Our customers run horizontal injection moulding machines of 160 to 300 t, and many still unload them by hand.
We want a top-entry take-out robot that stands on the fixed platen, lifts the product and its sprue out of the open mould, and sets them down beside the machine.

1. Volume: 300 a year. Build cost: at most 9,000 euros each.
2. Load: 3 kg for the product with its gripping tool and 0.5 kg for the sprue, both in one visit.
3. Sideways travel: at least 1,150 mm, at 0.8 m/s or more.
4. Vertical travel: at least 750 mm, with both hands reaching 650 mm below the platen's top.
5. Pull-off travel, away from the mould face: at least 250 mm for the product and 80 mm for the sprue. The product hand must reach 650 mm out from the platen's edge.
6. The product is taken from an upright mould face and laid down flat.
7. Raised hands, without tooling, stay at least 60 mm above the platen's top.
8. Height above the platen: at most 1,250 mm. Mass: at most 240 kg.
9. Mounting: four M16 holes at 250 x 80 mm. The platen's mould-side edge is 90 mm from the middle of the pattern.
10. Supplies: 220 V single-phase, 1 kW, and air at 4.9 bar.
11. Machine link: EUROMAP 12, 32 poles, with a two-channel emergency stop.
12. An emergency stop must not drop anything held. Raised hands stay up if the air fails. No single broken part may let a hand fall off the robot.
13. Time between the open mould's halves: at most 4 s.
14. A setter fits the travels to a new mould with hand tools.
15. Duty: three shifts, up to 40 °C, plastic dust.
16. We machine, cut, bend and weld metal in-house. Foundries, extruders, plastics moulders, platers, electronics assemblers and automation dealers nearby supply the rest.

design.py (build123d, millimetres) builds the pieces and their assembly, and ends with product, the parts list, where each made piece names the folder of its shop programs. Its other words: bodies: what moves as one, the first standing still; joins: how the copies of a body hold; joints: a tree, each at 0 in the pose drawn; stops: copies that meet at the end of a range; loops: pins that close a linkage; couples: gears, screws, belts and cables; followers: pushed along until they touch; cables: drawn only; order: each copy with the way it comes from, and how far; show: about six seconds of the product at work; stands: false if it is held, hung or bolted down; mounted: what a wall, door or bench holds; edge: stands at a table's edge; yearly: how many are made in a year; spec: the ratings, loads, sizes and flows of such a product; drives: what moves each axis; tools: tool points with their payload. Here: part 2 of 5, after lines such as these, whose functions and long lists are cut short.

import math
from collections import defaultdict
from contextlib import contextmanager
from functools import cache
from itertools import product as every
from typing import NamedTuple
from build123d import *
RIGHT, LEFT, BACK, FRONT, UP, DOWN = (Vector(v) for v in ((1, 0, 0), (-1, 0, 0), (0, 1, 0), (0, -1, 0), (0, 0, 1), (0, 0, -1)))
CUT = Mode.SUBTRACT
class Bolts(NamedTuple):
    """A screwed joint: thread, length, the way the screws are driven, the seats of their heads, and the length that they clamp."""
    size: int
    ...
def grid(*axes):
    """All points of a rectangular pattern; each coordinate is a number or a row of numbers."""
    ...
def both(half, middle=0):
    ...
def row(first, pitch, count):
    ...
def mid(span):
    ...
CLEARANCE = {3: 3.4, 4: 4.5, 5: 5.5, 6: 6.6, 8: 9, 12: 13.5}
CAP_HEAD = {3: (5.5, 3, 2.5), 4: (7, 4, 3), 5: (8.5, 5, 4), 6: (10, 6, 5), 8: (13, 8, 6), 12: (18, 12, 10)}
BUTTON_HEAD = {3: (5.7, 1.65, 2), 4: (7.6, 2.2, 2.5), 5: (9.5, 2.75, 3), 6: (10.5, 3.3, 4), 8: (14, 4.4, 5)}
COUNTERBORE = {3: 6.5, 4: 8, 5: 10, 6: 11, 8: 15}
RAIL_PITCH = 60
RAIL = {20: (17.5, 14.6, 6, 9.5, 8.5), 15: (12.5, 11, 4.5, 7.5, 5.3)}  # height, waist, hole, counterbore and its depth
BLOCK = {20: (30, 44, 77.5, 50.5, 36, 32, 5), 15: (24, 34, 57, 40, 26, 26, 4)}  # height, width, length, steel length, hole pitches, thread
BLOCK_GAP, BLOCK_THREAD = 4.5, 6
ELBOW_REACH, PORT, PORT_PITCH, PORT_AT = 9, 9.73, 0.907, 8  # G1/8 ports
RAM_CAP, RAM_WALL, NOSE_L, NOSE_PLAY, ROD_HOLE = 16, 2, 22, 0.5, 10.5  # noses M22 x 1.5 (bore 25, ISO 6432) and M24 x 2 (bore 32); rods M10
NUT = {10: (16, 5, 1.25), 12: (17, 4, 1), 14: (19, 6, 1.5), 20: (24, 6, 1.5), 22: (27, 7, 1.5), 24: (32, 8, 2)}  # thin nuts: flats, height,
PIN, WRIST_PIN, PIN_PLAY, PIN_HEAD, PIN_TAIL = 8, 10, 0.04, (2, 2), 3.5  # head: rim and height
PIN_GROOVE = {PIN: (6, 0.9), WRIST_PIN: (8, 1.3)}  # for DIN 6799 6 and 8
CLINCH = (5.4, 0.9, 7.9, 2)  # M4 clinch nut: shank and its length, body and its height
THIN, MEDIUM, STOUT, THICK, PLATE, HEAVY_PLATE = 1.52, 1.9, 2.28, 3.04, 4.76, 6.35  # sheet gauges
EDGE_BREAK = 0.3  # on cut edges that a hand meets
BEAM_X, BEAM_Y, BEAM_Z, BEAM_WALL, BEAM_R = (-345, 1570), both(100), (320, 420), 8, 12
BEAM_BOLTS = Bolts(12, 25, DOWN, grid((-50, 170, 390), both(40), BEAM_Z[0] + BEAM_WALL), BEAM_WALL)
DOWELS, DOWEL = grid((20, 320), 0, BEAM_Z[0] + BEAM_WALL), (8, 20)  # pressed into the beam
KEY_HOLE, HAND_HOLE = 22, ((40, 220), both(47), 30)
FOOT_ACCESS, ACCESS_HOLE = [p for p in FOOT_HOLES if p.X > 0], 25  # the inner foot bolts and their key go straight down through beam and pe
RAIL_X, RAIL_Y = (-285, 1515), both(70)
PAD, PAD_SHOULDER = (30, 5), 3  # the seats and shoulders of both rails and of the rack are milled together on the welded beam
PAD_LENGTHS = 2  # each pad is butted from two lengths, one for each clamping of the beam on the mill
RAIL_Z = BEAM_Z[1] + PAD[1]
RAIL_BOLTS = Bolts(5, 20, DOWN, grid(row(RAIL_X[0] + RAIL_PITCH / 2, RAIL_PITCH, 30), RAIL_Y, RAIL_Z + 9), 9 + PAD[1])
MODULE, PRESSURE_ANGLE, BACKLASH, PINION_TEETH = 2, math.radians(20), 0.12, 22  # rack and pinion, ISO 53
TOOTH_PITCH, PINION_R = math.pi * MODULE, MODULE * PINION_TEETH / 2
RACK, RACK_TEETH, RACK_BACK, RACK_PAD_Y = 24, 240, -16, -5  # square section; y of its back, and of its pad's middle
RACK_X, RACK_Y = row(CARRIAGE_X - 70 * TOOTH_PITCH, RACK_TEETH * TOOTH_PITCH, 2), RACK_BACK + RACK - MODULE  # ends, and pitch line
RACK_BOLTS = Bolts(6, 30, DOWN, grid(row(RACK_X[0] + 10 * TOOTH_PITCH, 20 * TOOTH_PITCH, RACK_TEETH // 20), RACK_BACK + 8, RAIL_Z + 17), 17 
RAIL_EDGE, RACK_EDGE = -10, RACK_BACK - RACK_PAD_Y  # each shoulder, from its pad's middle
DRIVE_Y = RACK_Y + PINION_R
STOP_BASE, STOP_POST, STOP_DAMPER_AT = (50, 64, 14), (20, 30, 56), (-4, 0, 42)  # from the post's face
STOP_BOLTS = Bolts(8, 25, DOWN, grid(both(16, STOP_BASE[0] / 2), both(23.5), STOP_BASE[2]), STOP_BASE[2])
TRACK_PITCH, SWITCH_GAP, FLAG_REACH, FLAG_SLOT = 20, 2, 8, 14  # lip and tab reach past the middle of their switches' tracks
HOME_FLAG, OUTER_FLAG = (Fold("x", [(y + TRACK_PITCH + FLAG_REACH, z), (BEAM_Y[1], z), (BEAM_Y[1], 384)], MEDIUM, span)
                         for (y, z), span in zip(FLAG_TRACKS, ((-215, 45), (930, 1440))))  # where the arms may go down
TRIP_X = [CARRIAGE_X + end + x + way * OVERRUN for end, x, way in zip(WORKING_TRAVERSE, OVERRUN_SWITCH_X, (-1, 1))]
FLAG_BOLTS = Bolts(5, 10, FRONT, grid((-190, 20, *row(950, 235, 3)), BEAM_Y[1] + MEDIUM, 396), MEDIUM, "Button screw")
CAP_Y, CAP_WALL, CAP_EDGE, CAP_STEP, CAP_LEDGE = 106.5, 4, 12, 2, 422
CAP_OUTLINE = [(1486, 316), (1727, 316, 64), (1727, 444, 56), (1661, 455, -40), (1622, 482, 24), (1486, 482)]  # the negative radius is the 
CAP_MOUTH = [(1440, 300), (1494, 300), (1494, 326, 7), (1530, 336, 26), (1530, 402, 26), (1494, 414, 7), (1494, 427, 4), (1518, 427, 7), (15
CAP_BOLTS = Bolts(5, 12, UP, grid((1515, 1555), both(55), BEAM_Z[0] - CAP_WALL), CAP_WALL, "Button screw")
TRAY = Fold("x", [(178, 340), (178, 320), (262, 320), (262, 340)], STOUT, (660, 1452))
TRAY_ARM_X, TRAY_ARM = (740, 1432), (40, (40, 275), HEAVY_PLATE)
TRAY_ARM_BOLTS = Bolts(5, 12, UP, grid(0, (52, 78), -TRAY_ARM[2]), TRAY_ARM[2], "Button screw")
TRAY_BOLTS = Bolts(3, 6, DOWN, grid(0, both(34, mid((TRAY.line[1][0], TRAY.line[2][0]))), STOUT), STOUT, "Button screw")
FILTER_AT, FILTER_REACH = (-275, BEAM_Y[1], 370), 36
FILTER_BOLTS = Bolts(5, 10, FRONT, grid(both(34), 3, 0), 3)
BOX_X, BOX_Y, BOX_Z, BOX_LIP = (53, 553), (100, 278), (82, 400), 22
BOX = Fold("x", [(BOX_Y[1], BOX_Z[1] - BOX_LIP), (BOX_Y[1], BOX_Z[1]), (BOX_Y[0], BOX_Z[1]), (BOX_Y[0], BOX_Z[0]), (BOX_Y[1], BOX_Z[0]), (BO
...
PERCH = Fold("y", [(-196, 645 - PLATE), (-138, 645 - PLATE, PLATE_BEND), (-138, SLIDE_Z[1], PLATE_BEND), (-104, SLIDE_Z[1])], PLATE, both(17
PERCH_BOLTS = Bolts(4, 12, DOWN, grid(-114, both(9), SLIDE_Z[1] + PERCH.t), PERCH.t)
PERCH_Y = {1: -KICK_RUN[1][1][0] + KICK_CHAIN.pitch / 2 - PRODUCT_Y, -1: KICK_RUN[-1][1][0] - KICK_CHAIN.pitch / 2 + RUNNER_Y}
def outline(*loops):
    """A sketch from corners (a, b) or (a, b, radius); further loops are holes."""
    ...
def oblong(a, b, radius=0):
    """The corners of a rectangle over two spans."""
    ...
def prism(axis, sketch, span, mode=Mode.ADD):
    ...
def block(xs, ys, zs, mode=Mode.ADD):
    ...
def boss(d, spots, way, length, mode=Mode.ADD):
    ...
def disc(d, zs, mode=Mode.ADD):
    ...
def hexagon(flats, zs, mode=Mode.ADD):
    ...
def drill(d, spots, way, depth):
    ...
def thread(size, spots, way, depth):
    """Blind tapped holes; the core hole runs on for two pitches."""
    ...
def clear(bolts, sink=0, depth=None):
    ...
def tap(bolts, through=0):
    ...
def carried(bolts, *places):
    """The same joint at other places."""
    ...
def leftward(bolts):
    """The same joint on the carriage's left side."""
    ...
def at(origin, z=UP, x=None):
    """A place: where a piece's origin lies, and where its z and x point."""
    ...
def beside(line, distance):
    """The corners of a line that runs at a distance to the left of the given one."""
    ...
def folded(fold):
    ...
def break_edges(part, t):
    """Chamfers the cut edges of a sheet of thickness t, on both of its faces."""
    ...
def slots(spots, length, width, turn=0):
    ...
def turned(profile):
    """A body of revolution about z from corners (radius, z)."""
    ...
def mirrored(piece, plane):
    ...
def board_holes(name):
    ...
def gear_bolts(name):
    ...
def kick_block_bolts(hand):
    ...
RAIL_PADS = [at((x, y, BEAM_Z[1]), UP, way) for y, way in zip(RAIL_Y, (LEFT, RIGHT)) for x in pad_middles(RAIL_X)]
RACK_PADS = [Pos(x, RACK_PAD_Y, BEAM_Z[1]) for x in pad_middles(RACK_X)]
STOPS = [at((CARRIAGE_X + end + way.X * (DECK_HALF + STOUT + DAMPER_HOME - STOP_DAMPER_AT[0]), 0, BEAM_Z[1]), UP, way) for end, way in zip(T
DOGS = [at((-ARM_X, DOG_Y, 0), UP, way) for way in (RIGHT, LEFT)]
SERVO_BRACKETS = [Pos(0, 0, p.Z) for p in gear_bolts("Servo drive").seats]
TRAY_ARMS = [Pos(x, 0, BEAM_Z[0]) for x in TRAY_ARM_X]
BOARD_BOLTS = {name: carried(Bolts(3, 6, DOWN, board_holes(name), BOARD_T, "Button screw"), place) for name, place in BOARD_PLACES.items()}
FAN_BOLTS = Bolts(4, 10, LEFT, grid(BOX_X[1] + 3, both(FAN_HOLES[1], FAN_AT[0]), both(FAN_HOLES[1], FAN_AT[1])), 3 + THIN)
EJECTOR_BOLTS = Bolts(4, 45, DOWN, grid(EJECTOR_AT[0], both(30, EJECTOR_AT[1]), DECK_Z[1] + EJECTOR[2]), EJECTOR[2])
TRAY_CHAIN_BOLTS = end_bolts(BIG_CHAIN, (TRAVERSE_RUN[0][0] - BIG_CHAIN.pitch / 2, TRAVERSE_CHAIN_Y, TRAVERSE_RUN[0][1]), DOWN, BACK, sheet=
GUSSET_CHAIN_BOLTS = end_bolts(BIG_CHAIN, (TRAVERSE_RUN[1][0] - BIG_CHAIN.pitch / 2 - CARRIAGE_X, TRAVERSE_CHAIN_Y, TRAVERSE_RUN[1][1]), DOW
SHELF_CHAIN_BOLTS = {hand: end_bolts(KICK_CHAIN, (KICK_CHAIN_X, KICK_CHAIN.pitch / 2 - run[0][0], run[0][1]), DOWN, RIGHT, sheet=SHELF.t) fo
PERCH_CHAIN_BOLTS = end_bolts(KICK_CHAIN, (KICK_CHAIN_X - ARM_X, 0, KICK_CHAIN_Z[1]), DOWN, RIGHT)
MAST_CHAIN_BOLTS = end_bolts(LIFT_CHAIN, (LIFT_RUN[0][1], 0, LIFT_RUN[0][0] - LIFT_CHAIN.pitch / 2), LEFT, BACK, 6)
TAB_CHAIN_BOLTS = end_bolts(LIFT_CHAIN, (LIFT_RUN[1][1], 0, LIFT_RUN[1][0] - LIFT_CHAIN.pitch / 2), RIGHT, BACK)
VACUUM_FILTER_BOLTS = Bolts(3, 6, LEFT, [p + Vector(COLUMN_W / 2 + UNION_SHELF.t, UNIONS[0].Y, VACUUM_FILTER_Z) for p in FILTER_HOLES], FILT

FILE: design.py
@cache
def make_beam():
    bore_y, bore_z = ((a + BEAM_WALL, b - BEAM_WALL) for a, b in (BEAM_Y, BEAM_Z))
    with BuildPart() as part:
        prism("x", outline(oblong(BEAM_Y, BEAM_Z, BEAM_R), oblong(bore_y, bore_z, BEAM_R - BEAM_WALL)), BEAM_X)
        clear(BEAM_BOLTS)
        drill(DOWEL[0], DOWELS, DOWN, BEAM_WALL)
        drill(KEY_HOLE, BEAM_BOLTS.seats, UP, BEAM_Z[1] - BEAM_Z[0])  # the key reaches down through the top wall
        drill(ACCESS_HOLE, FOOT_ACCESS, UP, BEAM_Z[1])
        for bolts in (RAIL_BOLTS, RACK_BOLTS, CAP_BOLTS, BOX_BOLTS, BEAM_EARTH, carried(STOP_BOLTS, *STOPS), carried(TRAY_ARM_BOLTS, *TRAY_ARMS),
                      FLAG_BOLTS, carried(FILTER_BOLTS, Pos(FILTER_AT))):
            tap(bolts, BEAM_WALL)
    return part.part


def pad(span, place, edge, bolts):
    """A flat bar round its own middle, with a seat that ends at a shoulder."""
    length = both((span[1] - span[0]) // PAD_LENGTHS / 2)
    with BuildPart() as part:
        block(length, both(PAD[0] / 2), (0, PAD[1] + PAD_SHOULDER))
        block(length, (edge, PAD[0]), (PAD[1], PAD[1] + PAD_SHOULDER), CUT)
        clear(carried(bolts, place.inverse()))
    return part.part


@cache
def make_rail_pad():
    return pad(RAIL_X, RAIL_PADS[-1], RAIL_EDGE, RAIL_BOLTS)


@cache
def make_rack_pad():
    return pad(RACK_X, RACK_PADS[-1], RACK_EDGE, RACK_BOLTS)


@cache
def make_beam_end():
    with BuildPart() as part:
        prism("x", oblong(BEAM_Y, BEAM_Z, BEAM_R), (-THICK, 0))
    return part.part


@cache
def make_end_stop():
    with BuildPart() as part:
        for long, wide, high in (STOP_BASE, STOP_POST):
            block((0, long), both(wide / 2), (0, high))
        clear(STOP_BOLTS)
        drill(20, [(0, *STOP_DAMPER_AT[1:])], RIGHT, STOP_POST[0])  # M20 x 1.5
    return part.part


def switch_flag(fold):
    edge = fold.line[0][0]
    with BuildPart() as part:
        folded(fold)
        block(TRIP_X, (edge - TRACK_PITCH, edge), (BEAM_Z[1], DECK_Z[0]), CUT)
        break_edges(part, fold.t)
        prism("y", slots([(p.X, p.Z) for p in FLAG_BOLTS.seats], FLAG_SLOT, CLEARANCE[FLAG_BOLTS.size]), (BEAM_Y[1], edge), CUT)
    return part.part


@cache
def make_home_flag():
    return switch_flag(HOME_FLAG)


@cache
def make_outer_flag():
    return switch_flag(OUTER_FLAG)


@cache
def cap_body(inset):
    """The nose cap as a solid, smaller by inset all round; above the ledge its sides step in."""
    line = [(*q, abs(p[2] - inset)) if len(p) == 3 else q for p, q in zip(CAP_OUTLINE, beside(CAP_OUTLINE, inset))]
    layers = []
    ledge = beside([(CAP_Y + 60, CAP_LEDGE - 120), (CAP_Y - 10, CAP_LEDGE + 20)], inset)
    for half in (CAP_Y - CAP_STEP, CAP_Y):
        with BuildPart() as layer:
            prism("y", line, both(half - inset))
            fillet([e for e in layer.edges() if abs(e.center().Y) > 1 and e.center().X > line[0][0] + 1], CAP_EDGE - inset)
            if half == CAP_Y:
                prism("x", ledge + [(-y, z) for y, z in ledge[::-1]], (CAP_MOUTH[0][0], CAP_OUTLINE[1][0] + 1), Mode.INTERSECT)
        layers.append(layer.part)
    return layers[0] + layers[1]


@cache
def make_nose_cap():
    with BuildPart() as part:
        add(cap_body(0))
        add(cap_body(CAP_WALL), mode=CUT)
        prism("y", CAP_MOUTH, both(CAP_Y + 1), CUT)
        clear(CAP_BOLTS)
    return part.part


@cache
def make_chain_tray():
    with BuildPart() as part:
        folded(TRAY)
        break_edges(part, TRAY.t)
        clear(carried(TRAY_BOLTS, *TRAY_ARMS))
        drill(CLINCH[0], TRAY_CHAIN_BOLTS.seats, DOWN, TRAY_CHAIN_BOLTS.grip)
    return part.part


@cache
def make_tray_arm():
    with BuildPart() as part:
        prism("z", oblong(both(TRAY_ARM[0] / 2), TRAY_ARM[1], 3), (-TRAY_ARM[2], 0))
        clear(TRAY_ARM_BOLTS)
        tap(TRAY_BOLTS, TRAY_ARM[2])
    return part.part


# Control box
@cache
def make_box_shell():
    with BuildPart() as part:
        folded(BOX)
        clear(BOX_BOLTS)
        clear(BEAM_EARTH)
        drill(CLINCH[0], DOOR_BOLTS.seats, FRONT, DOOR_BOLTS.grip)
        drill(STANDOFF[5][0], PANEL_BOLTS.seats, FRONT, PANEL_Y[1] - BOX_Y[0])
    return part.part


@cache
def make_fan_end():
    face = BOX_X[1]
    with BuildPart() as part:
        prism("x", oblong(BOX_Y, BOX_Z, 2 * THIN), (face - THIN, face))
        break_edges(part, THIN)
        drill(FAN[2], [(face, *FAN_AT)], LEFT, THIN)
        drill(GROMMET[0], [(face, *HARNESS_AT)], LEFT, THIN)
        drill(CLINCH[0], OUTLET_BOLTS.seats, LEFT, OUTLET_BOLTS.grip)
        clear(FAN_BOLTS)
        prism("x", slots(VENTS, *VENT), (face - THIN, face), CUT)
        prism("x", slots([SLIT_AT], *SLIT, 90), (face - THIN, face), CUT)
        drill(SLIT[1], [(face, *BREATHER_AT)], LEFT, THIN)
    return part.part


@cache
def make_socket_end():
    face = BOX_X[0]
    with BuildPart() as part:
        prism("x", oblong(BOX_Y, BOX_Z, 2 * THIN), (face, face + THIN))
        break_edges(part, THIN)
        drill(20.5, [(face, *spot) for spot in (MAINS_AT, PENDANT_AT, STOP_LINK_AT, GATE_AT)], RIGHT, THIN)  # M20 gland and sockets
        drill(CLEARANCE[5], [(face, *EARTH_AT)], RIGHT, THIN)
        prism("x", oblong(*(both(size / 2 + 0.1, middle) for size, middle in zip(MAIN_SWITCH, MAIN_SWITCH_AT))), (face, face + THIN), CUT)
        prism("x", oblong(*(both(size / 2, middle) for size, middle in zip(MACHINE_CUTOUT, MACHINE_AT)), 2), (face, face + THIN), CUT)
        drill(CLINCH[0], MACHINE_BOLTS.seats, RIGHT, MACHINE_BOLTS.grip)
    return part.part


@cache
def make_box_door():
    with BuildPart() as part:
        prism("y", oblong(BOX_X, (BOX_Z[0] + 2, BOX_Z[1] - 2), 4), (BOX_Y[1], BOX_Y[1] + THIN))
        break_edges(part, THIN)
        clear(DOOR_BOLTS)
        clear(DOOR_EARTH)
    return part.part


@cache
def make_gear_panel():
    with BuildPart() as part:
        prism("y", oblong(PANEL_X, PANEL_Z, 4), PANEL_Y)
        clear(PANEL_BOLTS)
        for bolts in (*map(gear_bolts, GEAR_AT), carried(SERVO_BRACKET_BOLTS, *SERVO_BRACKETS), EARTH_BAR_BOLTS):
            tap(bolts, PLATE)
        for name in BOARD_AT:
            drill(STANDOFF[3][0], BOARD_BOLTS[name].seats, FRONT, STANDOFF[3][1] + BOARD_T)
    return part.part


@cache
def make_drive_bracket():
    with BuildPart() as part:
        folded(SERVO_BRACKET)
        clear(SERVO_BRACKET_BOLTS)
        drill(4, [(*SERVO_AT[:2], 0)], RIGHT, SERVO_BRACKET.t)  # M4
    return part.part


@cache
def make_outlet_cover():
    with BuildPart() as part:
        folded(OUTLET)
        clear(OUTLET_BOLTS)
    return part.part


def bare_board(name):
    with BuildPart() as part:
        prism("z", oblong(*(both(size / 2) for size in BOARDS[name])), (0, BOARD_T))
        drill(3.2, board_holes(name), DOWN, BOARD_T)
    return part.part


@cache
def make_main_board():
    return bare_board("Main board")


@cache
def make_relay_board():
    return bare_board("Relay board")


@cache
def make_valve_board():
    return bare_board("Valve board")


# Carriage and hood
@cache
def make_carriage_deck():
    half = [(DECK_HALF, DECK_Y[0], 4), (DECK_HALF, DECK_Y[1], 4), (TAIL_HALF, DECK_Y[1], 10), (TAIL_HALF, TAIL_Y, 36)]
    with BuildPart() as part:
        prism("z", half + [(-x, y, r) for x, y, r in half[::-1]], DECK_Z)
        clear(DECK_BOLTS, sink=9)
        drill(PILOT, [(0, DRIVE_Y, DECK_Z[0])], UP, DECK_Z[1] - DECK_Z[0])
        prism("z", oblong(both(REDUCER_POCKET[0] / 2), both(REDUCER_POCKET[0] / 2, DRIVE_Y), REDUCER_POCKET[1]), (REDUCER_Z, DECK_Z[1]), CUT)
        drill(DOWEL[0], SPAR_DOWELS, DOWN, DECK_Z[1] - DECK_Z[0])
        drill(12, SWITCHES, UP, DECK_Z[1] - SWITCHES[-1].Z)  # M12 x 1
        for bolts in (REDUCER_BOLTS, SPAR_BOLTS, leftward(SPAR_BOLTS)):
            tap(bolts, DECK_Z[1] - DECK_Z[0])
        for bolts in (MANIFOLD_BOLTS, EJECTOR_BOLTS, WALL_BOLTS, leftward(WALL_BOLTS), BAND_FOOT_BOLTS, BAND_TAIL_BOLTS, GUARD_BOLTS, leftward(GUARD_BOLTS), carried(STRIP_BOLTS, *STRIPS)):
            tap(bolts)
    return part.part


@cache
def make_end_guard():
    with BuildPart() as part:
        prism("x", GUARD_OUTLINE, (DECK_HALF, DECK_HALF + STOUT))
        clear(GUARD_BOLTS)
    return part.part


@cache
def make_guard_strip():
    with BuildPart() as part:
        prism("z", oblong(both(GUARD_STRIP[0] / 2), both(GUARD_STRIP[1] / 2), 3), (-GUARD_STRIP[2], 0))
        clear(STRIP_BOLTS)
    return part.part


@cache
def hood_body(inset, start=HOOD_X[0]):
    """One side of the hood as a solid, smaller by inset; it tapers toward its face, to leave the forming tool."""
    shrink = inset - (HOOD_X[0] - start) * math.tan(math.radians(HOOD_DRAFT))
    line = [(*q, p[2] - shrink) if len(p) == 3 else q for p, q in zip(HOOD_OUTLINE, beside(HOOD_OUTLINE, -shrink))]
    with BuildPart() as body:
        extrude(Plane.YZ.offset(start) * outline(line[::-1]), HOOD_X[1] - inset - start, taper=HOOD_DRAFT)
        fillet([e for e in body.edges().group_by(Axis.X)[-1] if e.center().Z > HOOD_SKIRT], HOOD_EDGE - inset)
        face, narrower = Plane.YZ.offset(HOOD_X[1] - inset), inset * math.tan(math.radians(FIELD_SLOPE / 2))
        with BuildSketch(face):
            add(outline(FIELD_OUTLINE))
            if inset:
                offset(amount=-narrower, kind=Kind.INTERSECTION)
        extrude(amount=FIELD_RISE, taper=90 - FIELD_SLOPE)
        screw, floor = HOOD_BOLTS.seats[-1], FIELD_DIMPLE / 2 + narrower
        with Locations(face * Pos(screw.Y, screw.Z, FIELD_RISE / 2)):  # a dimple brings this screw's seat down to the wall
            Cone(floor, floor + FIELD_RISE / math.tan(math.radians(FIELD_SLOPE)), FIELD_RISE, mode=CUT)
    return body.part


@cache
def hood_shell():
    with BuildPart() as part:
        add(hood_body(0))
        add(hood_body(HOOD_WALL), mode=CUT)
        split(bisect_by=Plane.XY.offset(HOOD_SKIRT), keep=Keep.TOP)
        prism("x", HOOD_NOTCH, (0, HOOD_FACE), CUT)
        clear(HOOD_BOLTS)
    return part.part


def display_windows(size, radius):
    return [oblong(both(size / 2, p.Y), both(size / 2, p.Z), radius) for p in DISPLAYS]


HOOD_WINDOWS = [GUSSET_WINDOW, *display_windows(DISPLAY[0] + 3, 3.5)]


@cache
def make_right_hood():
    with BuildPart() as part:
        add(hood_shell())
        for window in HOOD_WINDOWS:
            prism("x", window, (WALL_X, HOOD_FACE), CUT)
        drill(16, [(HOOD_FACE, *GAUGE_AT)], LEFT, HOOD_WALL)
    return part.part


@cache
def make_left_hood():
    with BuildPart() as part:
        add(mirrored(hood_shell(), Plane.YZ))
        prism("x", HOSE_WINDOW, (-HOOD_FACE, -WALL_X), CUT)
    return part.part


@cache
def make_hood_band():
    with BuildPart() as part:
        folded(BAND)
        break_edges(part, BAND.t)
        clear(BAND_FOOT_BOLTS)
        clear(BAND_TAIL_BOLTS)
    return part.part


@cache
def hood_wall():
    with BuildPart() as part:
        folded(WALL)
        for window in (WALL_NOTCH, WALL_WINDOW):
            prism("x", window, (0, WALL_X), CUT)
        clear(WALL_BOLTS)
        tap(HOOD_BOLTS, WALL.t)
    return part.part


@cache
def make_right_wall():
    with BuildPart() as part:
        add(hood_wall())
        for window in (CHAIN_WINDOW, *display_windows(DISPLAY[1] + 0.4, 1)):
            prism("x", window, (0, WALL_X), CUT)
        drill(10, [(WALL_X, *GAUGE_AT)], LEFT, WALL.t)  # M10 x 0.75
        tap(GUSSET_BOLTS, WALL.t)
    return part.part


@cache
def make_left_wall():
    with BuildPart() as part:
        add(mirrored(hood_wall(), Plane.YZ))
        drill(STANDOFF[3][0], BOARD_BOLTS["Valve board"].seats, LEFT, STANDOFF[3][1] + BOARD_T)
    return part.part


@cache
def make_chain_gusset():
    with BuildPart() as part:
        prism("y", GUSSET_OUTLINE, GUSSET_Y)
        prism("y", oblong((HOOD_X[1] + 8, 220), (480, GUSSET_OUTLINE[2][1]), 10), (GUSSET_Y[0] + 5, GUSSET_Y[1]), CUT)
        clear(GUSSET_BOLTS)
        tap(GUSSET_CHAIN_BOLTS, 8)
    return part.part


# Crosswise frame
def tee(slot, mouth, inward):
    """The corners of a T-slot, in the order of an anticlockwise outline."""
    gap, lip, wide, deep = slot
    along, half = inward.cross(UP), [(gap / 2, 0), (gap / 2, lip), (wide / 2, lip), (wide / 2, lip + deep)]
    return [(*tuple(Vector(mouth) + along * a + inward * b)[:2], 0.5) for a, b in [(-a, b) for a, b in half] + half[::-1]]


@cache
def spar_section():
    (x0, x1), (z0, z1) = SPAR_X, SPAR_Z
    return outline([(x0, z0, 1), *tee(SLOT, (mid(SPAR_X), z0), BACK), (x1, z0, 2), *(p for z in GROOVE_Z for p in tee(GROOVE, (x1, z), LEFT)), (x1, z1, 2),
                    *tee(SLOT, (mid(SPAR_X), z1), FRONT), (x0, z1, 1), (x0, LEDGE_Z + LEDGE_SHOULDER, 1), (LEDGE_X, LEDGE_Z + LEDGE_SHOULDER, 1), (LEDGE_X, 503, 3), (x0, 484, 3)], SPAR_VOID)

@cache
def make_right_spar():
    with BuildPart() as part:
        prism("y", spar_section(), SPAR_Y)
        chamfer(part.faces().sort_by(Axis.Y)[-1].outer_wire().edges(), EDGE_BREAK)  # the rear end lies open beside the hood
        block((LEDGE_X, LEDGE_EDGE), SPAR_Y, (LEDGE_Z, SPAR_Z[1]), CUT)
        clear(SPAR_BOLTS, sink=SPAR_Z[1] - SPAR_FLOOR)
        drill(TIP_DOWEL[0], TIP_DOWELS[1:], BACK, TIP_DOWEL_IN + 2)
        tap(KICK_RAIL_BOLTS)
        tap(TIP_BOLTS)
    return part.part


@cache
def make_left_spar():
    return mirrored(make_right_spar(), Plane.YZ)


@cache
def make_tip_plate():
    (x0, x1), (z0, z1) = SPAR_X, SPAR_Z
    with BuildPart() as part:
        with BuildSketch(Plane.XZ.offset(-SPAR_Y[0])) as sketch:
            with BuildLine():
                for s in (-1, 1):
                    Polyline((s * x0, LEDGE_Z), (s * x0, z1), (s * x1, z1), (s * x1, z0), (s * KICK_RAIL_X, z0))
                ThreePointArc((-x0, LEDGE_Z), (0, LEDGE_Z - TIP_SAG), (x0, LEDGE_Z))
                ThreePointArc((-KICK_RAIL_X, z0), (0, z0 - TIP_SAG), (KICK_RAIL_X, z0))
            make_face()
            fillet([v for v in sketch.vertices() if abs(v.X) < x1 and v.Y < z1], 8)
        extrude(amount=TIP_T, dir=FRONT)
        clear(TIP_BOLTS, sink=TIP_SINK)
        clear(leftward(TIP_BOLTS), sink=TIP_SINK)
        drill(TIP_DOWEL_SEAT, TIP_DOWELS, FRONT, TIP_DOWEL[1] - TIP_DOWEL_IN + 1.5)
    return part.part


def rule_ticks():
    """Place along the rule, and length, of each tick."""
    pitch, count = RULE_TICK[:2]
    return [((k - count // 2) * pitch, 5 if k % 5 else 10) for k in range(count)]


@cache
def make_rule():
    with BuildPart() as part:
        block(both(RULE[0] / 2), both(RULE[1] / 2), (0, RULE[2]))
        break_edges(part, RULE[2])
        with BuildSketch(Plane.XY.offset(RULE[2])):
            for x, length in rule_ticks():
                with Locations((x, RULE[1] / 2 - 1 - length / 2)):
                    Rectangle(RULE_TICK[2], length)
        extrude(amount=-RULE_TICK[3], mode=CUT)
    return part.part


@cache
def make_chain_shelf():
    with BuildPart() as part:
        folded(SHELF)
        break_edges(part, SHELF.t)
        clear(SHELF_BOLTS)
        for bolts in SHELF_CHAIN_BOLTS.values():
            drill(CLINCH[0], bolts.seats, DOWN, bolts.grip)
    return part.part


@cache
def make_product_saddle():
    (y, z), base = PRODUCT_KICK_AT, SPAR_Z[1]
    with BuildPart() as part:
        block(SADDLE_X, PRODUCT_SADDLE_Y, (base, base + SADDLE_T))
        block(both(SADDLE_X[1] - KICK_X, KICK_X), (y - LUG_T, y), (base, z + 18))
        drill(PRODUCT_KICKER.nose + NOSE_PLAY, [(KICK_X, y, z)], FRONT, LUG_T)
        clear(PRODUCT_SADDLE_BOLTS)
    return part.part


@cache
def make_absorber_bracket():
    (wide, long, high, post), (x, _, z) = BRACKET, BRACKET_DAMPER_AT
    with BuildPart() as part:
        block(both(wide / 2), (LUG_T - long, LUG_T), (0, SADDLE_T))
        block(both(post / 2, x), (0, LUG_T), (0, high))
        drill(14, [(x, 0, z)], BACK, LUG_T)  # M14 x 1.5
        clear(BRACKET_BOLTS)
    return part.part


@cache
def make_runner_saddle():
    (y, z), base = RUNNER_KICK_AT, SPAR_Z[0]
    with BuildPart() as part:
        block(SADDLE_X, RUNNER_SADDLE_Y, (base - SADDLE_T, base))
        block(both(SADDLE_X[1] - KICK_X, KICK_X), (y, y + LUG_T), (z - 18, base))
        drill(RUNNER_KICKER.nose + NOSE_PLAY, [(KICK_X, y, z)], BACK, LUG_T)
        clear(RUNNER_SADDLE_BOLTS)
    return part.part


@cache
def make_kick_stop():
    wide, long, high, tooth = KICK_STOP
    with BuildPart() as part:
        block(both(wide / 2), (LUG_T - long, LUG_T), (-SADDLE_T, 0))
        block((-wide / 2, tooth - wide / 2), (0, LUG_T), (-high, 0))
        clear(KICK_STOP_BOLTS)
    return part.part


# Slides and arms
def slide(hand):
    (x0, x1), (wing_x, wing_y), front = SLIDE_X, SLIDE_WING, SLIDE_FRONT[hand]
    thick = SLIDE_Z[1] - SLIDE_Z[0]
    with BuildPart() as part:
        prism("z", outline([(x0, front, 4), (x1, front, 4), (x1, SLIDE_REAR, 4), (wing_x, SLIDE_REAR, 4), (wing_x, wing_y, 4), (x0, wing_y, 8)], SLIDE_WINDOW), SLIDE_Z)
        for bolts in (kick_block_bolts(hand), CHEEK_BOLTS, POST_BOLTS, carried(HANGER_BOLTS, Pos(0, HANGER_Y))):
            clear(bolts)
        for d, spot in ((LIFTER[hand].bore + 16, LIFTER_AT), (14, HOSE_HOLE_AT), (14, LOCK_HOLE_AT), (20, DOWN_DAMPER_AT)):  # the last is M20 x 1.5
            drill(d, [(*spot, SLIDE_Z[0])], UP, thick)
        tap(carried(PERCH_BOLTS, Pos(0, PERCH_Y[hand])), thick)
        tap(carried(MAST_BOLTS, Pos(0, LIFT_CHAIN_Y)), thick)
        tap(carried(SENSOR_BOX_BOLTS, Pos(SENSOR_BOX_AT)), thick)
        if hand > 0:
            tap(KICK_LUG_BOLTS)
            tap(carried(DOG_BOLTS, *DOGS), thick)
    return part.part


@cache
def make_product_slide():
    return slide(1)


@cache
def make_runner_slide():
    return mirrored(slide(-1), Plane.XZ)


@cache
def make_cheek():
    (x0, x1), (low, high), edge = CHEEK_X, CHEEK_Z, RIB_X[1] + RIB_T / 2
    with BuildPart() as part:
        prism("y", [(x0, low), (x1, low), (x1, RIB_Z, 10), (edge, RIB_Z), (edge, high), (x0, high)], CHEEK_Y)
        for x in RIB_X:
            block(both(RIB_T / 2, x), (RIB_Y, CHEEK_Y[0]), (RIB_Z, high))
        clear(LIFT_BLOCK_BOLTS, sink=5)
        tap(CHEEK_BOLTS)
        tap(SEAT_BOLTS)
    return part.part


@cache
def make_runner_cheek():
    return mirrored(make_cheek(), Plane.XZ)


def seat(hand):
    edge = SEAT_EDGE[hand]
    with BuildPart() as part:
        prism("z", [(CHEEK_X[0], -58, 3), (edge, -58, 1), (edge, -12, 1), (36, -12, 3), (26, -31, 8), (CHEEK_X[0], -31, 3)], SEAT_Z)
        clear(SEAT_BOLTS)
        for d, spot in ((LIFTER[hand].nose + NOSE_PLAY, LIFTER_AT), (14, UP_DAMPER_AT)):  # the last is M14 x 1.5
            drill(d, [(*spot, SEAT_Z[0])], UP, SEAT_BOLTS.grip)
        if hand < 0:
            tap(OUTRIGGER_BOLTS)
    return part.part


@cache
def make_cylinder_seat():
    return seat(1)


@cache
def make_runner_cylinder_seat():
    return mirrored(seat(-1), Plane.XZ)


@cache
def middle_section():
    floor = INNER_BLOCK_BOLTS.seats[0].Y
    return outline(oblong(MID_X, MID_Y, 1.5), *(oblong(both(MID_VOID[0] / 2, x), (floor - MID_VOID[1], floor), 1.5) for x in both(13)))


@cache
def make_middle_member():
    with BuildPart() as part:
        prism("z", middle_section(), MID_Z)
        clear(INNER_BLOCK_BOLTS, sink=15)
        clear(DROP_STOP_BOLTS)
        drill(COUNTERBORE[DROP_STOP_BOLTS.size], [(p.X, MID_Y[0], p.Z) for p in DROP_STOP_BOLTS.seats], BACK, MID_VOID[1])  # their heads go in through the front wall
        drill(TIP_DOWEL[0], [STOP_DOWEL_AT], FRONT, TIP_DOWEL_IN + 2)
        for bolts in (MID_RAIL_BOLTS, FOOT_BOLTS, HEAD_BOLTS, carried(STOPPER_BOLTS, *(Pos(0, 0, z) for z in STOPPER_STEPS))):
            tap(bolts)
    return part.part


@cache
def inner_section():
    """A tube with a boss in each corner and a pad under the rail; the hoses run inside it."""
    x, (y0, y1), wall, b = INNER_X[1], INNER_Y, INNER_WALL, INNER_BOSS
    half = [(5, y0 + b), (5, y0 + wall), (x - b, y0 + wall), (x - b, y0 + b), (x - wall, y0 + b), (x - wall, y1 - b), (x - b, y1 - b), (x - b, y1 - wall)]
    return outline(oblong(INNER_X, INNER_Y, 1.5), [(p, q, 1.5) for p, q in half] + [(-p, q, 1.5) for p, q in half[::-1]])


@cache
def make_inner_member():
    with BuildPart() as part:
        prism("z", inner_section(), INNER_Z)
        for bolts in (INNER_RAIL_BOLTS, TAKE_OFF_BOLTS, leftward(TAKE_OFF_BOLTS)):  # both sides, so that it serves either arm
            tap(bolts, INNER_BOSS)
        for bolts in (YOKE_BOLTS, leftward(YOKE_BOLTS)):
            tap(bolts, INNER_BOSS)
        for bolts in (ADAPTER_BOLTS, *(carried(side, Pos(0, LIFT_CHAIN_Y)) for side in (TAB_BOLTS, leftward(TAB_BOLTS)))):
            tap(bolts)
        drill(HOSE_EXIT[0], [(0, INNER_Y[1], HOSE_EXIT[1])], FRONT, INNER_WALL)
    return part.part


@cache
def make_foot_plate():
    rear = PULLEY_Y + FORK_W / 2
    with BuildPart() as part:
        prism("z", [(-32, -30, 4), (14, -54, 8), (PLATE_EDGE, -54, 8), (PLATE_EDGE, rear, 3), (34, rear, 3), (34, MID_Y[1], 7), (-32, MID_Y[1], 3)], FOOT_Z)
        clear(FOOT_BOLTS)
        clear(FORK_BOLTS)
        drill(ROD_HOLE, [(*LIFTER_AT, FOOT_Z[0])], UP, FOOT_BOLTS.grip)
    return part.part


@cache
def make_runner_foot_plate():
    return mirrored(make_foot_plate(), Plane.XZ)


@cache
def make_head_plate():
    rear = PULLEY_Y + FORK_W / 2
    with BuildPart() as part:
        prism("z", [(-32, MID_Y[0], 2), (32, MID_Y[0], 2), (40, -4, 8), (PLATE_EDGE, -4, 3), (PLATE_EDGE, rear, 3), (34, rear, 3), (34, MID_Y[1], 7), (-32, MID_Y[1], 2)], HEAD_Z)
        clear(HEAD_BOLTS)
        clear(TIGHTEN_BOLTS)
    return part.part


@cache
def make_runner_head_plate():
    return mirrored(make_head_plate(), Plane.XZ)


@cache
def make_pulley_fork():
    with BuildPart() as part:
        block(FORK_X, both(FORK_W / 2), FORK_Z)
        prism("x", oblong(both(FORK_GAP / 2), (FORK_Z[0] + FORK_BASE, 40), 8), FORK_X, CUT)
        drill(PIN, [(0, FORK_W / 2, 0)], FRONT, FORK_W)
        thread(FORK_BOLTS.size, grid(FORK_HOLES, 0, FORK_Z[0]), UP, 16)
        thread(COVER_BOLTS.size, grid(FORK_X[1], FORK_LEG, FORK_SIDE_HOLES), LEFT, 8)
    return part.part


def pin_profile(d, grip):
    r, end, head = (d - PIN_PLAY) / 2, grip + PIN_TAIL, d / 2 + PIN_HEAD[0]
    return [(r - 0.5, end), (r, end - 0.5), (r, 0), (head, 0), (head, -PIN_HEAD[1])]


def headed_pin(d, grip):
    groove, width = PIN_GROOVE[d]
    with BuildPart() as part:
        turned([(0, grip + PIN_TAIL), *pin_profile(d, grip), (0, -PIN_HEAD[1])])
        revolve(Plane.XZ * outline(oblong((groove / 2, d), (grip, grip + width))), Axis.Z, mode=CUT)
    return part.part


@cache
def make_short_pin():
    return headed_pin(PIN, SHORT_PIN)


@cache
def make_crank_pin():
    return headed_pin(WRIST_PIN, SHORT_PIN)


@cache
def make_long_pin():
    return headed_pin(WRIST_PIN, LONG_PIN)


@cache
def make_belt_cover():
    with BuildPart() as part:
        folded(COVER)
        prism("x", slots([(p.Y, p.Z) for p in COVER_BOLTS.seats], *COVER_SLOT, 90), (PLATE_EDGE, COVER.line[0][0]), CUT)
        break_edges(part, COVER.t)
    return part.part


@cache
def make_runner_belt_cover():
    return mirrored(make_belt_cover(), Plane.XZ)


def clamp_bolts(face, z, plate):
    """The screws that draw a plate and the belt against a face that looks toward +x."""
    grip = HTD5[1] + HTD5[2] + plate
    return Bolts(3, 12, LEFT, [p + Vector(0, PULLEY_Y, z) for p in grid(face + grip, *CLAMP_HOLES)], grip, "Button screw")


def tooth_grooves(face, inward, y, z):
    """Grooves for the teeth of the HTD 5M belt."""
    spots = [(y, z + HTD5[0] * (k - (CLAMP_TEETH - 1) / 2)) for k in range(CLAMP_TEETH)]
    prism("x", slots(spots, *CLAMP_GROOVE[:2]), (face, face + inward * CLAMP_GROOVE[2]), CUT)


@cache
def make_toothed_plate():
    with BuildPart() as part:
        prism("x", oblong(both(CLAMP[0] / 2), both(CLAMP[1] / 2), 2), (0, TOOTHED_PLATE_T))
        tooth_grooves(0, 1, 0, 0)
        drill(CLEARANCE[3], grid(0, *CLAMP_HOLES), RIGHT, TOOTHED_PLATE_T)
    return part.part


@cache
def make_clamp_plate():
    with BuildPart() as part:
        prism("x", oblong(both(CLAMP[0] / 2), both(CLAMP[1] / 2), 2), (0, THICK))
        drill(CLEARANCE[3], grid(0, *CLAMP_HOLES), RIGHT, THICK)
    return part.part


@cache
def make_belt_post():
    """To change the belt it is unscrewed from above, and rides down with the arm until its clamp is clear of the spar."""
    (low, high), toe = both(CLAMP[1] / 2, CLAMP_Z[0]), PULLEY_Y + CLAMP[0] / 2
    with BuildPart() as part:
        prism("x", [(POST_Y[0], low), (toe, low), (toe, high), (POST_Y[1], high, 5), (POST_Y[1], SLIDE_Z[0]), (POST_Y[0], SLIDE_Z[0])], POST_X)
        tap(POST_BOLTS)
        tooth_grooves(POST_X[1], -1, PULLEY_Y, CLAMP_Z[0])
        tap(clamp_bolts(POST_X[1], CLAMP_Z[0], THICK))
    return part.part


@cache
def make_runner_belt_post():
    return mirrored(make_belt_post(), Plane.XZ)


@cache
def make_take_off_block():
    with BuildPart() as part:
        block(TAKE_OFF_X, TAKE_OFF_Y, both(CLAMP[1] / 2))
        clear(carried(TAKE_OFF_BOLTS, Pos(0, 0, -CLAMP_Z[1])))
        tap(clamp_bolts(TAKE_OFF_X[1], 0, TOOTHED_PLATE_T), TAKE_OFF_BOLTS.grip)
    return part.part


@cache
def make_depth_stopper():
    rail_top = MID_Y[0] - RAIL[15][0] - 0.5
    with BuildPart() as part:
        block(MID_X, STOPPER_Y, STOPPER_Z)
        prism("z", [(-11, -40), (-11, DOWN_DAMPER_AT[1] - 11, 8), (11, DOWN_DAMPER_AT[1] - 11, 8), (11, -40)], (STRIKER_Z, STOPPER_Z[1]))
        fillet([e for e in part.edges().filter_by(Axis.Z) if abs(abs(e.center().X) - 11) < 0.1 and e.center().Y > -45], 5)
        block(both(8), (rail_top, MID_Y[0]), STOPPER_Z, CUT)
        clear(STOPPER_BOLTS)
    return part.part


@cache
def make_buffer_yoke():
    (low, high), inside, outside = YOKE_Z, YOKE_GAP / 2, YOKE_GAP / 2 + YOKE_LEG
    half = [(inside, BUFFER_Z[1], YOKE_R), (inside, low + YOKE_LEAD), (inside + YOKE_LEAD, low), (outside, low), (outside, high, 3)]
    with BuildPart() as part:
        prism("y", half + [(-x, *rest) for x, *rest in half[::-1]], YOKE_Y)
        block(both(outside), (BUFFER_Y[1], YOKE_Y[1]), (INNER_Z[1], high), CUT)  # room for the cable chain's end, and for the key at its screws
        clear(YOKE_BOLTS)
        clear(leftward(YOKE_BOLTS))
    return part.part


@cache
def make_drop_buffer():  # polyurethane, 90 Shore A
    high = BUFFER_Z[1] - BUFFER_Z[0]
    half = [(BUFFER_FOOT / 2, 0, 1), (INNER_X[1], high - BUFFER_HEAD), (INNER_X[1], high, YOKE_R)]
    with BuildPart() as part:
        prism("y", half + [(-x, *rest) for x, *rest in half[::-1]], BUFFER_Y)
    return part.part


@cache
def make_drop_stop():
    with BuildPart() as part:
        block(DROP_STOP_X, DROP_STOP_Y, DROP_STOP_Z)
        prism("z", oblong(*DROP_STOP_NOTCH), DROP_STOP_Z, CUT)
        drill(TIP_DOWEL_SEAT, [STOP_DOWEL_AT], BACK, DROP_STOP_Y[1] - DROP_STOP_Y[0])
        tap(DROP_STOP_BOLTS)
    return part.part


@cache
def make_lock_hanger():
    across = both(LOCK[0] / 2 + 1)
    with BuildPart() as part:
        block(HANGER_X, across, (HANGER_FOOT_Z[0], SLIDE_Z[0]))
        block((HANGER_X[0] + LOCK_NOSE, HANGER_X[1]), across, HANGER_FOOT_Z, CUT)
        tap(HANGER_BOLTS)
        tap(LOCK_BOLTS, LOCK_NOSE)
        drill(LOCK[2] + 0.2, [(HANGER_X[0], 0, LOCK_Z)], RIGHT, LOCK_NOSE)
        drill(12, grid(HANGER_X[0], both(ARM_SWITCH_AT[1]), ARM_SWITCH_AT[2]), RIGHT, LOCK_NOSE)  # M12 x 1 on both sides, so that it serves either arm
    return part.part


@cache
def make_arm_adapter():
    with BuildPart() as part:
        prism("z", oblong(ADAPTER_X, ADAPTER_Y, 3), ADAPTER_Z)
        block(TANG_X, TANG_Y, (TANG_Z, ADAPTER_Z[0]))
        clear(ADAPTER_BOLTS, sink=4.5)
        tap(COLUMN_BOLTS, TANG_Y[1] - TANG_Y[0])
        for bolts in (RAMP_BOLTS, leftward(RAMP_BOLTS)):  # both sides, so that it serves either arm
            tap(carried(bolts, Pos(0, RAMP_Y)), ADAPTER_Z[1] - ADAPTER_Z[0])
    return part.part


@cache
def make_lock_ramp():
    with BuildPart() as part:
        prism("y", RAMP_OUTLINE, both(RAMP_W / 2))
        clear(RAMP_BOLTS)
    return part.part


@cache
def make_kick_lug():
    front = SLIDE_FRONT[1]
    with BuildPart() as part:
        prism("y", KICK_LUG_OUTLINE, (front - LUG_T, front))
        clear(KICK_LUG_BOLTS)
        drill(ROD_HOLE, [(KICK_X - ARM_X, front, PRODUCT_KICK_AT[1])], FRONT, LUG_T)
    return part.part


@cache
def make_kick_dog():
    with BuildPart() as part:
        block(DOG_X, both(DOG_L / 2), DOG_Z)
        clear(DOG_BOLTS)
    return part.part


@cache
def make_outrigger():
    near, far = OUTRIGGER.line[-1][1], OUTRIGGER.line[0][1]
    with BuildPart() as part:
        folded(OUTRIGGER)
        break_edges(part, OUTRIGGER.t)
        clear(OUTRIGGER_BOLTS)
        drill(14.5, [(RUNNER_DAMPER_AT[0], near, RUNNER_DAMPER_AT[1])], BACK, far - near)
        drill(FLOAT_HOLE, [(KICK_X - ARM_X, near, RUNNER_KICK_AT[1])], BACK, OUTRIGGER.t)
    return mirrored(part.part, Plane.XZ)


@cache
def make_chain_mast():
    (x1, y), (x0, _), top = MAST.line[0], MAST.line[1], MAST.span[1]
    with BuildPart() as part:
        folded(MAST)
        prism("y", [(x0 + 12, top), (x1, top - 45), (x1, top)], both(y), CUT)
        tap(MAST_CHAIN_BOLTS, MAST.t)
    return part.part


@cache
def make_mast_foot():
    with BuildPart() as part:
        prism("z", oblong(*MAST_FOOT), (SLIDE_Z[1], MAST.span[0]))
        clear(MAST_BOLTS)
    return part.part


@cache
def make_chain_tab():
    with BuildPart() as part:
        folded(TAB)
        fillet(part.edges().filter_by(Axis.X).group_by(Axis.Z)[-1], 12)
        clear(TAB_BOLTS)
        tap(TAB_CHAIN_BOLTS, TAB.t)
    return part.part


@cache
def make_chain_perch():
    with BuildPart() as part:
        folded(PERCH)
        clear(PERCH_BOLTS)
        tap(PERCH_CHAIN_BOLTS, PERCH.t)
    return part.part


# Wrist and gripper stem
@cache
def make_wrist_column():
    with BuildPart() as part:
        prism("x", COLUMN_OUTLINE, both(COLUMN_W / 2))
        block(both(COLUMN_GAP / 2), (COLUMN_WEB[1], 70), (100, ADAPTER_Z[0]), CUT)
        prism("y", oblong(both(COLUMN_GAP / 2), (80, COLUMN_WEB_END), 10), COLUMN_WEB, CUT)
        drill(WRIST_PIN, [(COLUMN_W / 2, *WRIST_AT), (COLUMN_W / 2, *FLIPPER_AT)], LEFT, COLUMN_W)
        clear(COLUMN_BOLTS)
        for bolts in (UNION_SHELF_BOLTS, JUNCTION_BOLTS):
            tap(bolts, (COLUMN_W - COLUMN_GAP) / 2)
        clear(VACUUM_FILTER_BOLTS, depth=VACUUM_FILTER_BOLTS.length + 2)  # room for the screws' tips
    return part.part


TOOL_FACE = at((0, KNUCKLE_OUTLINE[0][0], 0), FRONT)


@cache
def make_knuckle():
    with BuildPart() as part:
        prism("x", KNUCKLE_OUTLINE, both(FORK_W / 2))
        block(both(KNUCKLE_SLOT[0] / 2), (KNUCKLE_SLOT[1], 40), both(40), CUT)
        prism("y", oblong(both(KNUCKLE_SLOT[0] / 2), (-50, KNUCKLE_POCKET[1]), 5), (KNUCKLE_POCKET[0], 40), CUT)
        drill(BUSH[0], [(FORK_W / 2, 0, 0)], LEFT, FORK_W)
        drill(WRIST_PIN, [(FORK_W / 2, *CRANK)], LEFT, FORK_W)
        tap(carried(TOOL_BOLTS, TOOL_FACE))
    return part.part


@cache
def make_tool_plate():
    corners = [p[:2] for p in oblong(both(TOOL_PLATE[0] / 2 + 1), both(TOOL_PLATE[1] / 2 + 1))]
    with BuildPart() as part:
        with BuildSketch() as sketch:
            with BuildLine():
                for a, b in zip(corners, corners[1:] + corners[:1]):
                    SagittaArc(a, b, TOOL_WAIST)
            make_face()
            fillet(sketch.vertices(), 2)
        extrude(amount=TOOL_PLATE[2], dir=UP)
        clear(TOOL_BOLTS, sink=5)
        drill(6, TOOL_HOLES, DOWN, TOOL_PLATE[2])
    return part.part


@cache
def make_union_shelf():
    with BuildPart() as part:
        folded(UNION_SHELF)
        clear(UNION_SHELF_BOLTS)
        drill(UNION_HOLE, UNIONS, DOWN, UNION_SHELF.t)
        tap(VACUUM_FILTER_BOLTS, UNION_SHELF.t)
    return part.part


@cache
def make_gripper_stem():
    with BuildPart() as part:
        block(STEM_X, STEM_Y, STEM_Z)
        clear(STEM_BOLTS, sink=4.5)
        tap(GRIPPER_BOLTS)
    return part.part


# Bought parts
@cache
def make_screw(size, length):
    head, high, key = CAP_HEAD[size]
    with BuildPart() as part:
        turned([(0, -length), (size * 0.4, -length), (size / 2, size / 10 - length), (size / 2, 0), (head / 2, 0), (head / 2, high * 0.9), (head * 0.45, high), (0, high)])
        hexagon(key, (high * 0.45, high), CUT)
    return part.part


@cache
def make_button_screw(size, length):
    head, high, key = BUTTON_HEAD[size]
    with BuildPart() as part:
        turned([(0, -length), (size * 0.4, -length), (size / 2, size / 10 - length), (size / 2, 0), (head / 2, 0), (head / 2, high * 0.2), (head * 0.42, high * 0.55), (head * 0.23, high), (0, high)])
        hexagon(key, (high * 0.4, high), CUT)
    return part.part

@cache
def make_hexagon_screw(size, length):
    with BuildPart() as part:
        disc(size, (-length, 0))
        hexagon(1.6 * size, (0, 0.7 * size))
    return part.part


@cache
def make_earth_lug():
    with BuildPart() as part:
        disc(10, (0, LUG_RING))
        block((0, LUG_REACH), both(2.5), (0, LUG_RING))
        block((LUG_REACH - 7, LUG_REACH), both(2.5), (0, 5))
        disc(5.3, (0, LUG_RING), CUT)
    return part.part


@cache
def make_nut(size):
    with BuildPart() as part:
        hexagon(NUT[size][0], (0, NUT[size][1]))
        disc(size, (0, NUT[size][1]), CUT)
    return part.part


@cache
def make_sleeve(bore, outside, length):
    with BuildPart() as part:
        turned(oblong((bore / 2, outside / 2), (0, length)))
    return part.part


@cache
def make_clip(groove, thickness):
    with BuildPart() as part:
        add(make_sleeve(groove, 2 * groove, thickness))
        block((0, groove), both(groove * 0.4), (0, thickness), CUT)
    return part.part


@cache
def make_dowel(d, length):
    with BuildPart() as part:
        disc(d, (0, length))
        chamfer(part.edges().filter_by(GeomType.CIRCLE), d / 10)
    return part.part


@cache
def make_clinch_nut():
    with BuildPart() as part:
        turned([(2, -CLINCH[1]), (CLINCH[0] / 2, -CLINCH[1]), (CLINCH[0] / 2, 0), (CLINCH[2] / 2, 0), (CLINCH[2] / 2, CLINCH[3]), (2, CLINCH[3])])
    return part.part


@cache
def make_slot_nut():
    half = [(3.9, 1.2), (3.9, 0), (6.75, 0), (6.75, -4), (4.35, -6.4)]
    with BuildPart() as part:
        prism("x", half + [(-y, z) for y, z in half[::-1]], (-8, 14))
        disc(5, (-6.4, 1.2), CUT)
    return part.part


def rail_section(size, play):
    high, waist = RAIL[size][:2]
    w, n = size / 2 + play, waist / 2 + play
    half = [(w, -play), (w, high * 0.45), (n, high * 0.58), (n, high * 0.68), (w, high * 0.8), (w, high * 0.95 + play), (w - high * 0.05, high + play)]
    return half + [(-y, z) for y, z in half[::-1]]


@cache
def make_rail(size, length):
    high, _, hole, head, sink = RAIL[size]
    count = (length - 12) // RAIL_PITCH + 1
    spots = grid(row(-(count - 1) * RAIL_PITCH / 2, RAIL_PITCH, count), 0, high)
    with BuildPart() as part:
        prism("x", rail_section(size, 0), both(length / 2))
        drill(hole, spots, DOWN, high)
        drill(head, spots, DOWN, sink)
    return part.part


def block_holes(size):
    return grid(both(BLOCK[size][4] / 2), both(BLOCK[size][5] / 2), BLOCK[size][0])


@cache
def make_block(size):
    high, wide, long, steel, _, _, screw = BLOCK[size]
    with BuildPart() as part:
        block(both(steel / 2), both(wide / 2), (BLOCK_GAP, high))
        block(both(long / 2), both(wide / 2 - 0.5), (BLOCK_GAP, high - 1))  # end caps and wipers
        prism("x", rail_section(size, 0.1), both(long / 2), CUT)
        drill(screw, block_holes(size), DOWN, BLOCK_THREAD)
    return part.part


def toothed_edge(belt, first, count):
    """Corners along a belt's toothed side: along the belt, and depth under the pitch line."""
    pitch, _, land, depth, half = belt
    return [p for x in row(first, pitch, count) for p in ((x - half, land), (x - half / 2, land + depth), (x + half / 2, land + depth), (x + half, land))]


@cache
def make_arm_belt():
    pitch, back, land = HTD5[:3]
    span = PULLEY_Z[1] - PULLEY_Z[0]
    teeth = toothed_edge(HTD5, 15, (span - 25) // pitch)
    with BuildPart() as part:
        prism("y", slots([(0, span / 2)], span + 2 * (ARM_R + back), 2 * (ARM_R + back), 90), both(ARM_BELT_W / 2))
        prism("y", slots([(-BELT_EASE, span / 2)], span + 2 * (ARM_R - land + BELT_EASE), 2 * (ARM_R - land + BELT_EASE), 90), both(ARM_BELT_W / 2), CUT)
        for s in (-1, 1):
            prism("y", [(s * (ARM_R + back), teeth[0][0]), *((s * (ARM_R - d), z) for z, d in teeth), (s * (ARM_R + back), teeth[-1][0])], both(ARM_BELT_W / 2))
    return part.part


def toothed_wheel(belt, teeth, face):
    pitch, _, land, depth, half = belt
    radius = teeth * pitch / (2 * math.pi) - land
    with BuildSketch() as sketch:
        Circle(radius)
        with PolarLocations(radius, teeth):
            SlotOverall(2 * depth + 0.4, 1.7 * half, mode=CUT)
    prism("z", sketch.sketch, both(face / 2))
    for s in (-1, 1):
        disc(round(2 * radius + 5), (s * face / 2, s * (face / 2 + 1.5)))


@cache
def make_rack():
    lean = math.tan(PRESSURE_ANGLE)
    flank = [(TOOTH_PITCH / 4 - rise * lean, RACK_Y + rise) for rise in (-1.25 * MODULE, MODULE)]
    tooth = [(-half, y) for half, y in flank] + flank[::-1]
    teeth = [(x + half, y) for x in row(RACK_X[0] + TOOTH_PITCH / 2, TOOTH_PITCH, RACK_TEETH) for half, y in tooth]
    with BuildPart() as part:
        prism("z", [(RACK_X[0], flank[0][1]), (RACK_X[0], RACK_BACK), (RACK_X[1], RACK_BACK), (RACK_X[1], flank[0][1]), *teeth[::-1]], (RAIL_Z, RAIL_Z + RACK))
        clear(RACK_BOLTS, sink=RACK)
    return part.part


@cache
def make_pinion():  # its upper face is z = 0
    base, root = PINION_R * math.cos(PRESSURE_ANGLE), PINION_R - 1.25 * MODULE
    involute = lambda radius: math.tan(roll := math.acos(min(1, base / radius))) - roll
    half = lambda radius: math.degrees((TOOTH_PITCH / 2 - BACKLASH) / (2 * PINION_R) + involute(PINION_R) - involute(radius))
    flanks = [[Vector(radius, 0).rotate(Axis.Z, s * half(radius)) for radius in (root - 1, base, PINION_R, PINION_R + MODULE)] for s in (-1, 1)]
    with BuildSketch() as tooth:
        with BuildLine():
            for flank in flanks:
                Line(*flank[:2])
                ThreePointArc(*flank[1:])
            for k in (0, -1):
                Line(flanks[0][k], flanks[1][k])
        make_face()
    with BuildPart() as part:
        with BuildSketch():
            Circle(root)
            with PolarLocations(0, PINION_TEETH, start_angle=-90):
                add(tooth.sketch)
            Circle(OUTPUT / 2, mode=CUT)
        extrude(amount=-PINION_W)
        block((0, OUTPUT / 2 + 2.3), both(KEY[0] / 2), (-PINION_W, 0), CUT)
    return part.part


@cache
def make_arm_pulley():
    with BuildPart() as part:
        toothed_wheel(HTD5, ARM_TEETH, 17)
        disc(12.1, both(10), CUT)
    return part.part


@cache
def make_key():
    with BuildPart() as part:
        prism("x", slots([(0, 0)], KEY[1], KEY[0], 90), (OUTPUT / 2 - 3, OUTPUT / 2 + 2))
    return part.part


MOTOR_HOLES = [Vector(35, 0).rotate(Axis.Z, a) for a in range(0, 360, 90)]


@cache
def make_reducer():
    with BuildPart() as part:
        prism("z", oblong(both(FLANGE / 2), both(FLANGE / 2), 3), (0, 8))
        disc(PILOT - 0.03, (-6, 0))
        disc(FLANGE - 2, (8, REDUCER_L))
        prism("z", Rot(0, 0, 45) * outline(oblong(both(FLANGE / 2), both(FLANGE / 2), 3)), (REDUCER_L - 20, REDUCER_L))
        disc(OUTPUT_COLLAR + 0.1, (-6, 10), CUT)
        disc(44, (10, REDUCER_L - 20), CUT)
        disc(26.1, (REDUCER_L - 20, REDUCER_L), CUT)
        disc(PILOT, (REDUCER_L - 4, REDUCER_L), CUT)
        drill(CLEARANCE[5], grid(FLANGE_HOLES, FLANGE_HOLES), UP, 8)
        drill(5, [p + UP * REDUCER_L for p in MOTOR_HOLES], DOWN, 12)
    return part.part


@cache
def make_reducer_output():  # shaft and planet carrier
    (end, seat), r, collar = OUTPUT_Z, OUTPUT / 2, OUTPUT_COLLAR / 2
    with BuildPart() as part:
        turned([(0, end), (r - 0.5, end), (r, end + 0.5), (r, seat), (collar, seat), (collar, 10.1), (21, 10.1), (21, 40), (6.5, 40), (6.5, 20), (0, 20)])
        add(Pos(0, 0, mid(OUTPUT_Z)) * make_key(), mode=CUT)
        drill(PINION_BOLT.size, [(0, 0, end)], UP, 12)
    return part.part


@cache
def make_reducer_input():  # sun wheel and clamping hub
    with BuildPart() as part:
        turned([(0, 21), (6, 21), (6, 40.2), (16, 40.2), (16, REDUCER_L - 20.1), (13, REDUCER_L - 20.1), (13, REDUCER_L - 6), (SHAFT / 2, REDUCER_L - 6), (SHAFT / 2, REDUCER_L - 31), (0, REDUCER_L - 31)])
    return part.part


@cache
def make_servo_motor():
    with BuildPart() as part:
        prism("z", oblong(both(FLANGE / 2), both(FLANGE / 2), 3), (0, MOTOR_L - 28))
        drill(12, grid(FLANGE_HOLES, FLANGE_HOLES, 8), UP, MOTOR_L)
        for x, y in every((-1, 1), repeat=2):
            block((x * FLANGE_HOLES[1], x * FLANGE), (y * FLANGE_HOLES[1], y * FLANGE), (8, MOTOR_L), CUT)
        drill(CLEARANCE[5], grid(FLANGE_HOLES, FLANGE_HOLES), UP, 8)
        disc(PILOT - 0.03, (-3, 0))
        block((FLANGE / 2, FLANGE / 2 + 12), both(10), (66, 84))  # power socket
        disc(SHAFT + 0.1, (-3, MOTOR_L), CUT)
        disc(31, (12, 84), CUT)
    return part.part


@cache
def make_servo_rotor():
    with BuildPart() as part:
        disc(SHAFT, (-30, MOTOR_L - 20))
        disc(30, (12.1, 83.9))
    return part.part


@cache
def make_encoder():
    with BuildPart() as part:
        disc(54, (MOTOR_L - 28, MOTOR_L))
        fillet(part.edges().group_by(Axis.Z)[-1], 4)
        block((20, FLANGE / 2 + 10), both(9), (MOTOR_L - 22, MOTOR_L - 8))  # signal socket
        disc(SHAFT + 1, (MOTOR_L - 28, MOTOR_L - 19), CUT)
    return part.part


def ram_ports(ram):
    return grid(COMPACT / 2 if ram is FLIPPER else ram.bore / 2 + RAM_WALL, 0, (-PORT_AT, PORT_AT - ram.length))


def air_ways(ram):
    """The rod's bore, both ports, and the way from each into the barrel."""
    disc(ram.rod + 0.1, (-RAM_CAP, NOSE_L), CUT)
    for port, way in zip(ram_ports(ram), (DOWN, UP)):
        drill(PORT, [port], LEFT, port.X - ram.bore / 2 + 5)
        drill(3, [(ram.bore / 2 - 4, 0, port.Z)], way, RAM_CAP - PORT_AT)


@cache
def make_barrel(ram):
    with BuildPart() as part:
        turned(oblong((ram.bore / 2, ram.bore / 2 + RAM_WALL), (RAM_CAP - ram.length, -RAM_CAP)))
    return part.part


@cache
def make_caps(ram):
    with BuildPart() as part:
        boss(ram.bore + 2 * RAM_WALL, grid(0, 0, (-RAM_CAP, -ram.length)), UP, RAM_CAP)
        chamfer(part.edges().group_by(Axis.Z)[0], 1.5)
        disc(ram.nose, (0, NOSE_L))
        air_ways(ram)
    return part.part


COMPACT_SECTION = oblong(both(COMPACT / 2), both(COMPACT / 2), 6)


@cache
def make_wrist_barrel():
    span = (RAM_CAP - FLIPPER.length, -RAM_CAP)
    with BuildPart() as part:
        prism("z", COMPACT_SECTION, span)
        disc(FLIPPER.bore, span, CUT)
        for p in FLIP_SWITCHES:
            block((p.X, p.X + GROOVE_SWITCH[0]), both(GROOVE_SWITCH[1] / 2, p.Y), span, CUT)
    return part.part


@cache
def make_wrist_caps():
    with BuildPart() as part:
        for z in (-RAM_CAP, -FLIPPER.length):
            prism("z", COMPACT_SECTION, (z, z + RAM_CAP))
        air_ways(FLIPPER)
        tap(EYE_BOLTS, 12)
    return part.part


@cache
def make_swivel_eye():
    (radius, wide, reach), (side, thick), base = EYE, EYE_PLATE, -FLIPPER.length
    with BuildPart() as part:
        prism("z", oblong(both(side / 2), both(side / 2), 5), (base - thick, base))
        block(both(wide / 2), both(radius), (base - reach, base))
        boss(2 * radius, [(wide / 2, 0, base - reach)], LEFT, wide)
        drill(WRIST_PIN, [(wide / 2, 0, base - reach)], LEFT, wide)
        clear(EYE_BOLTS, sink=thick - EYE_BOLTS.grip)
    return part.part


@cache
def make_groove_switch():
    deep, wide, long = GROOVE_SWITCH
    with BuildPart() as part:
        block((0, deep), both(wide / 2), both(long / 2))
    return part.part


@cache
def make_rod(ram):
    with BuildPart() as part:
        disc(ram.bore - 0.1, (RAM_CAP - ram.length, -RAM_CAP - ram.stroke))  # piston
        disc(ram.rod, (RAM_CAP - ram.length, ram.out))
        disc(10, (ram.out, ram.out + ram.thread))
    return part.part
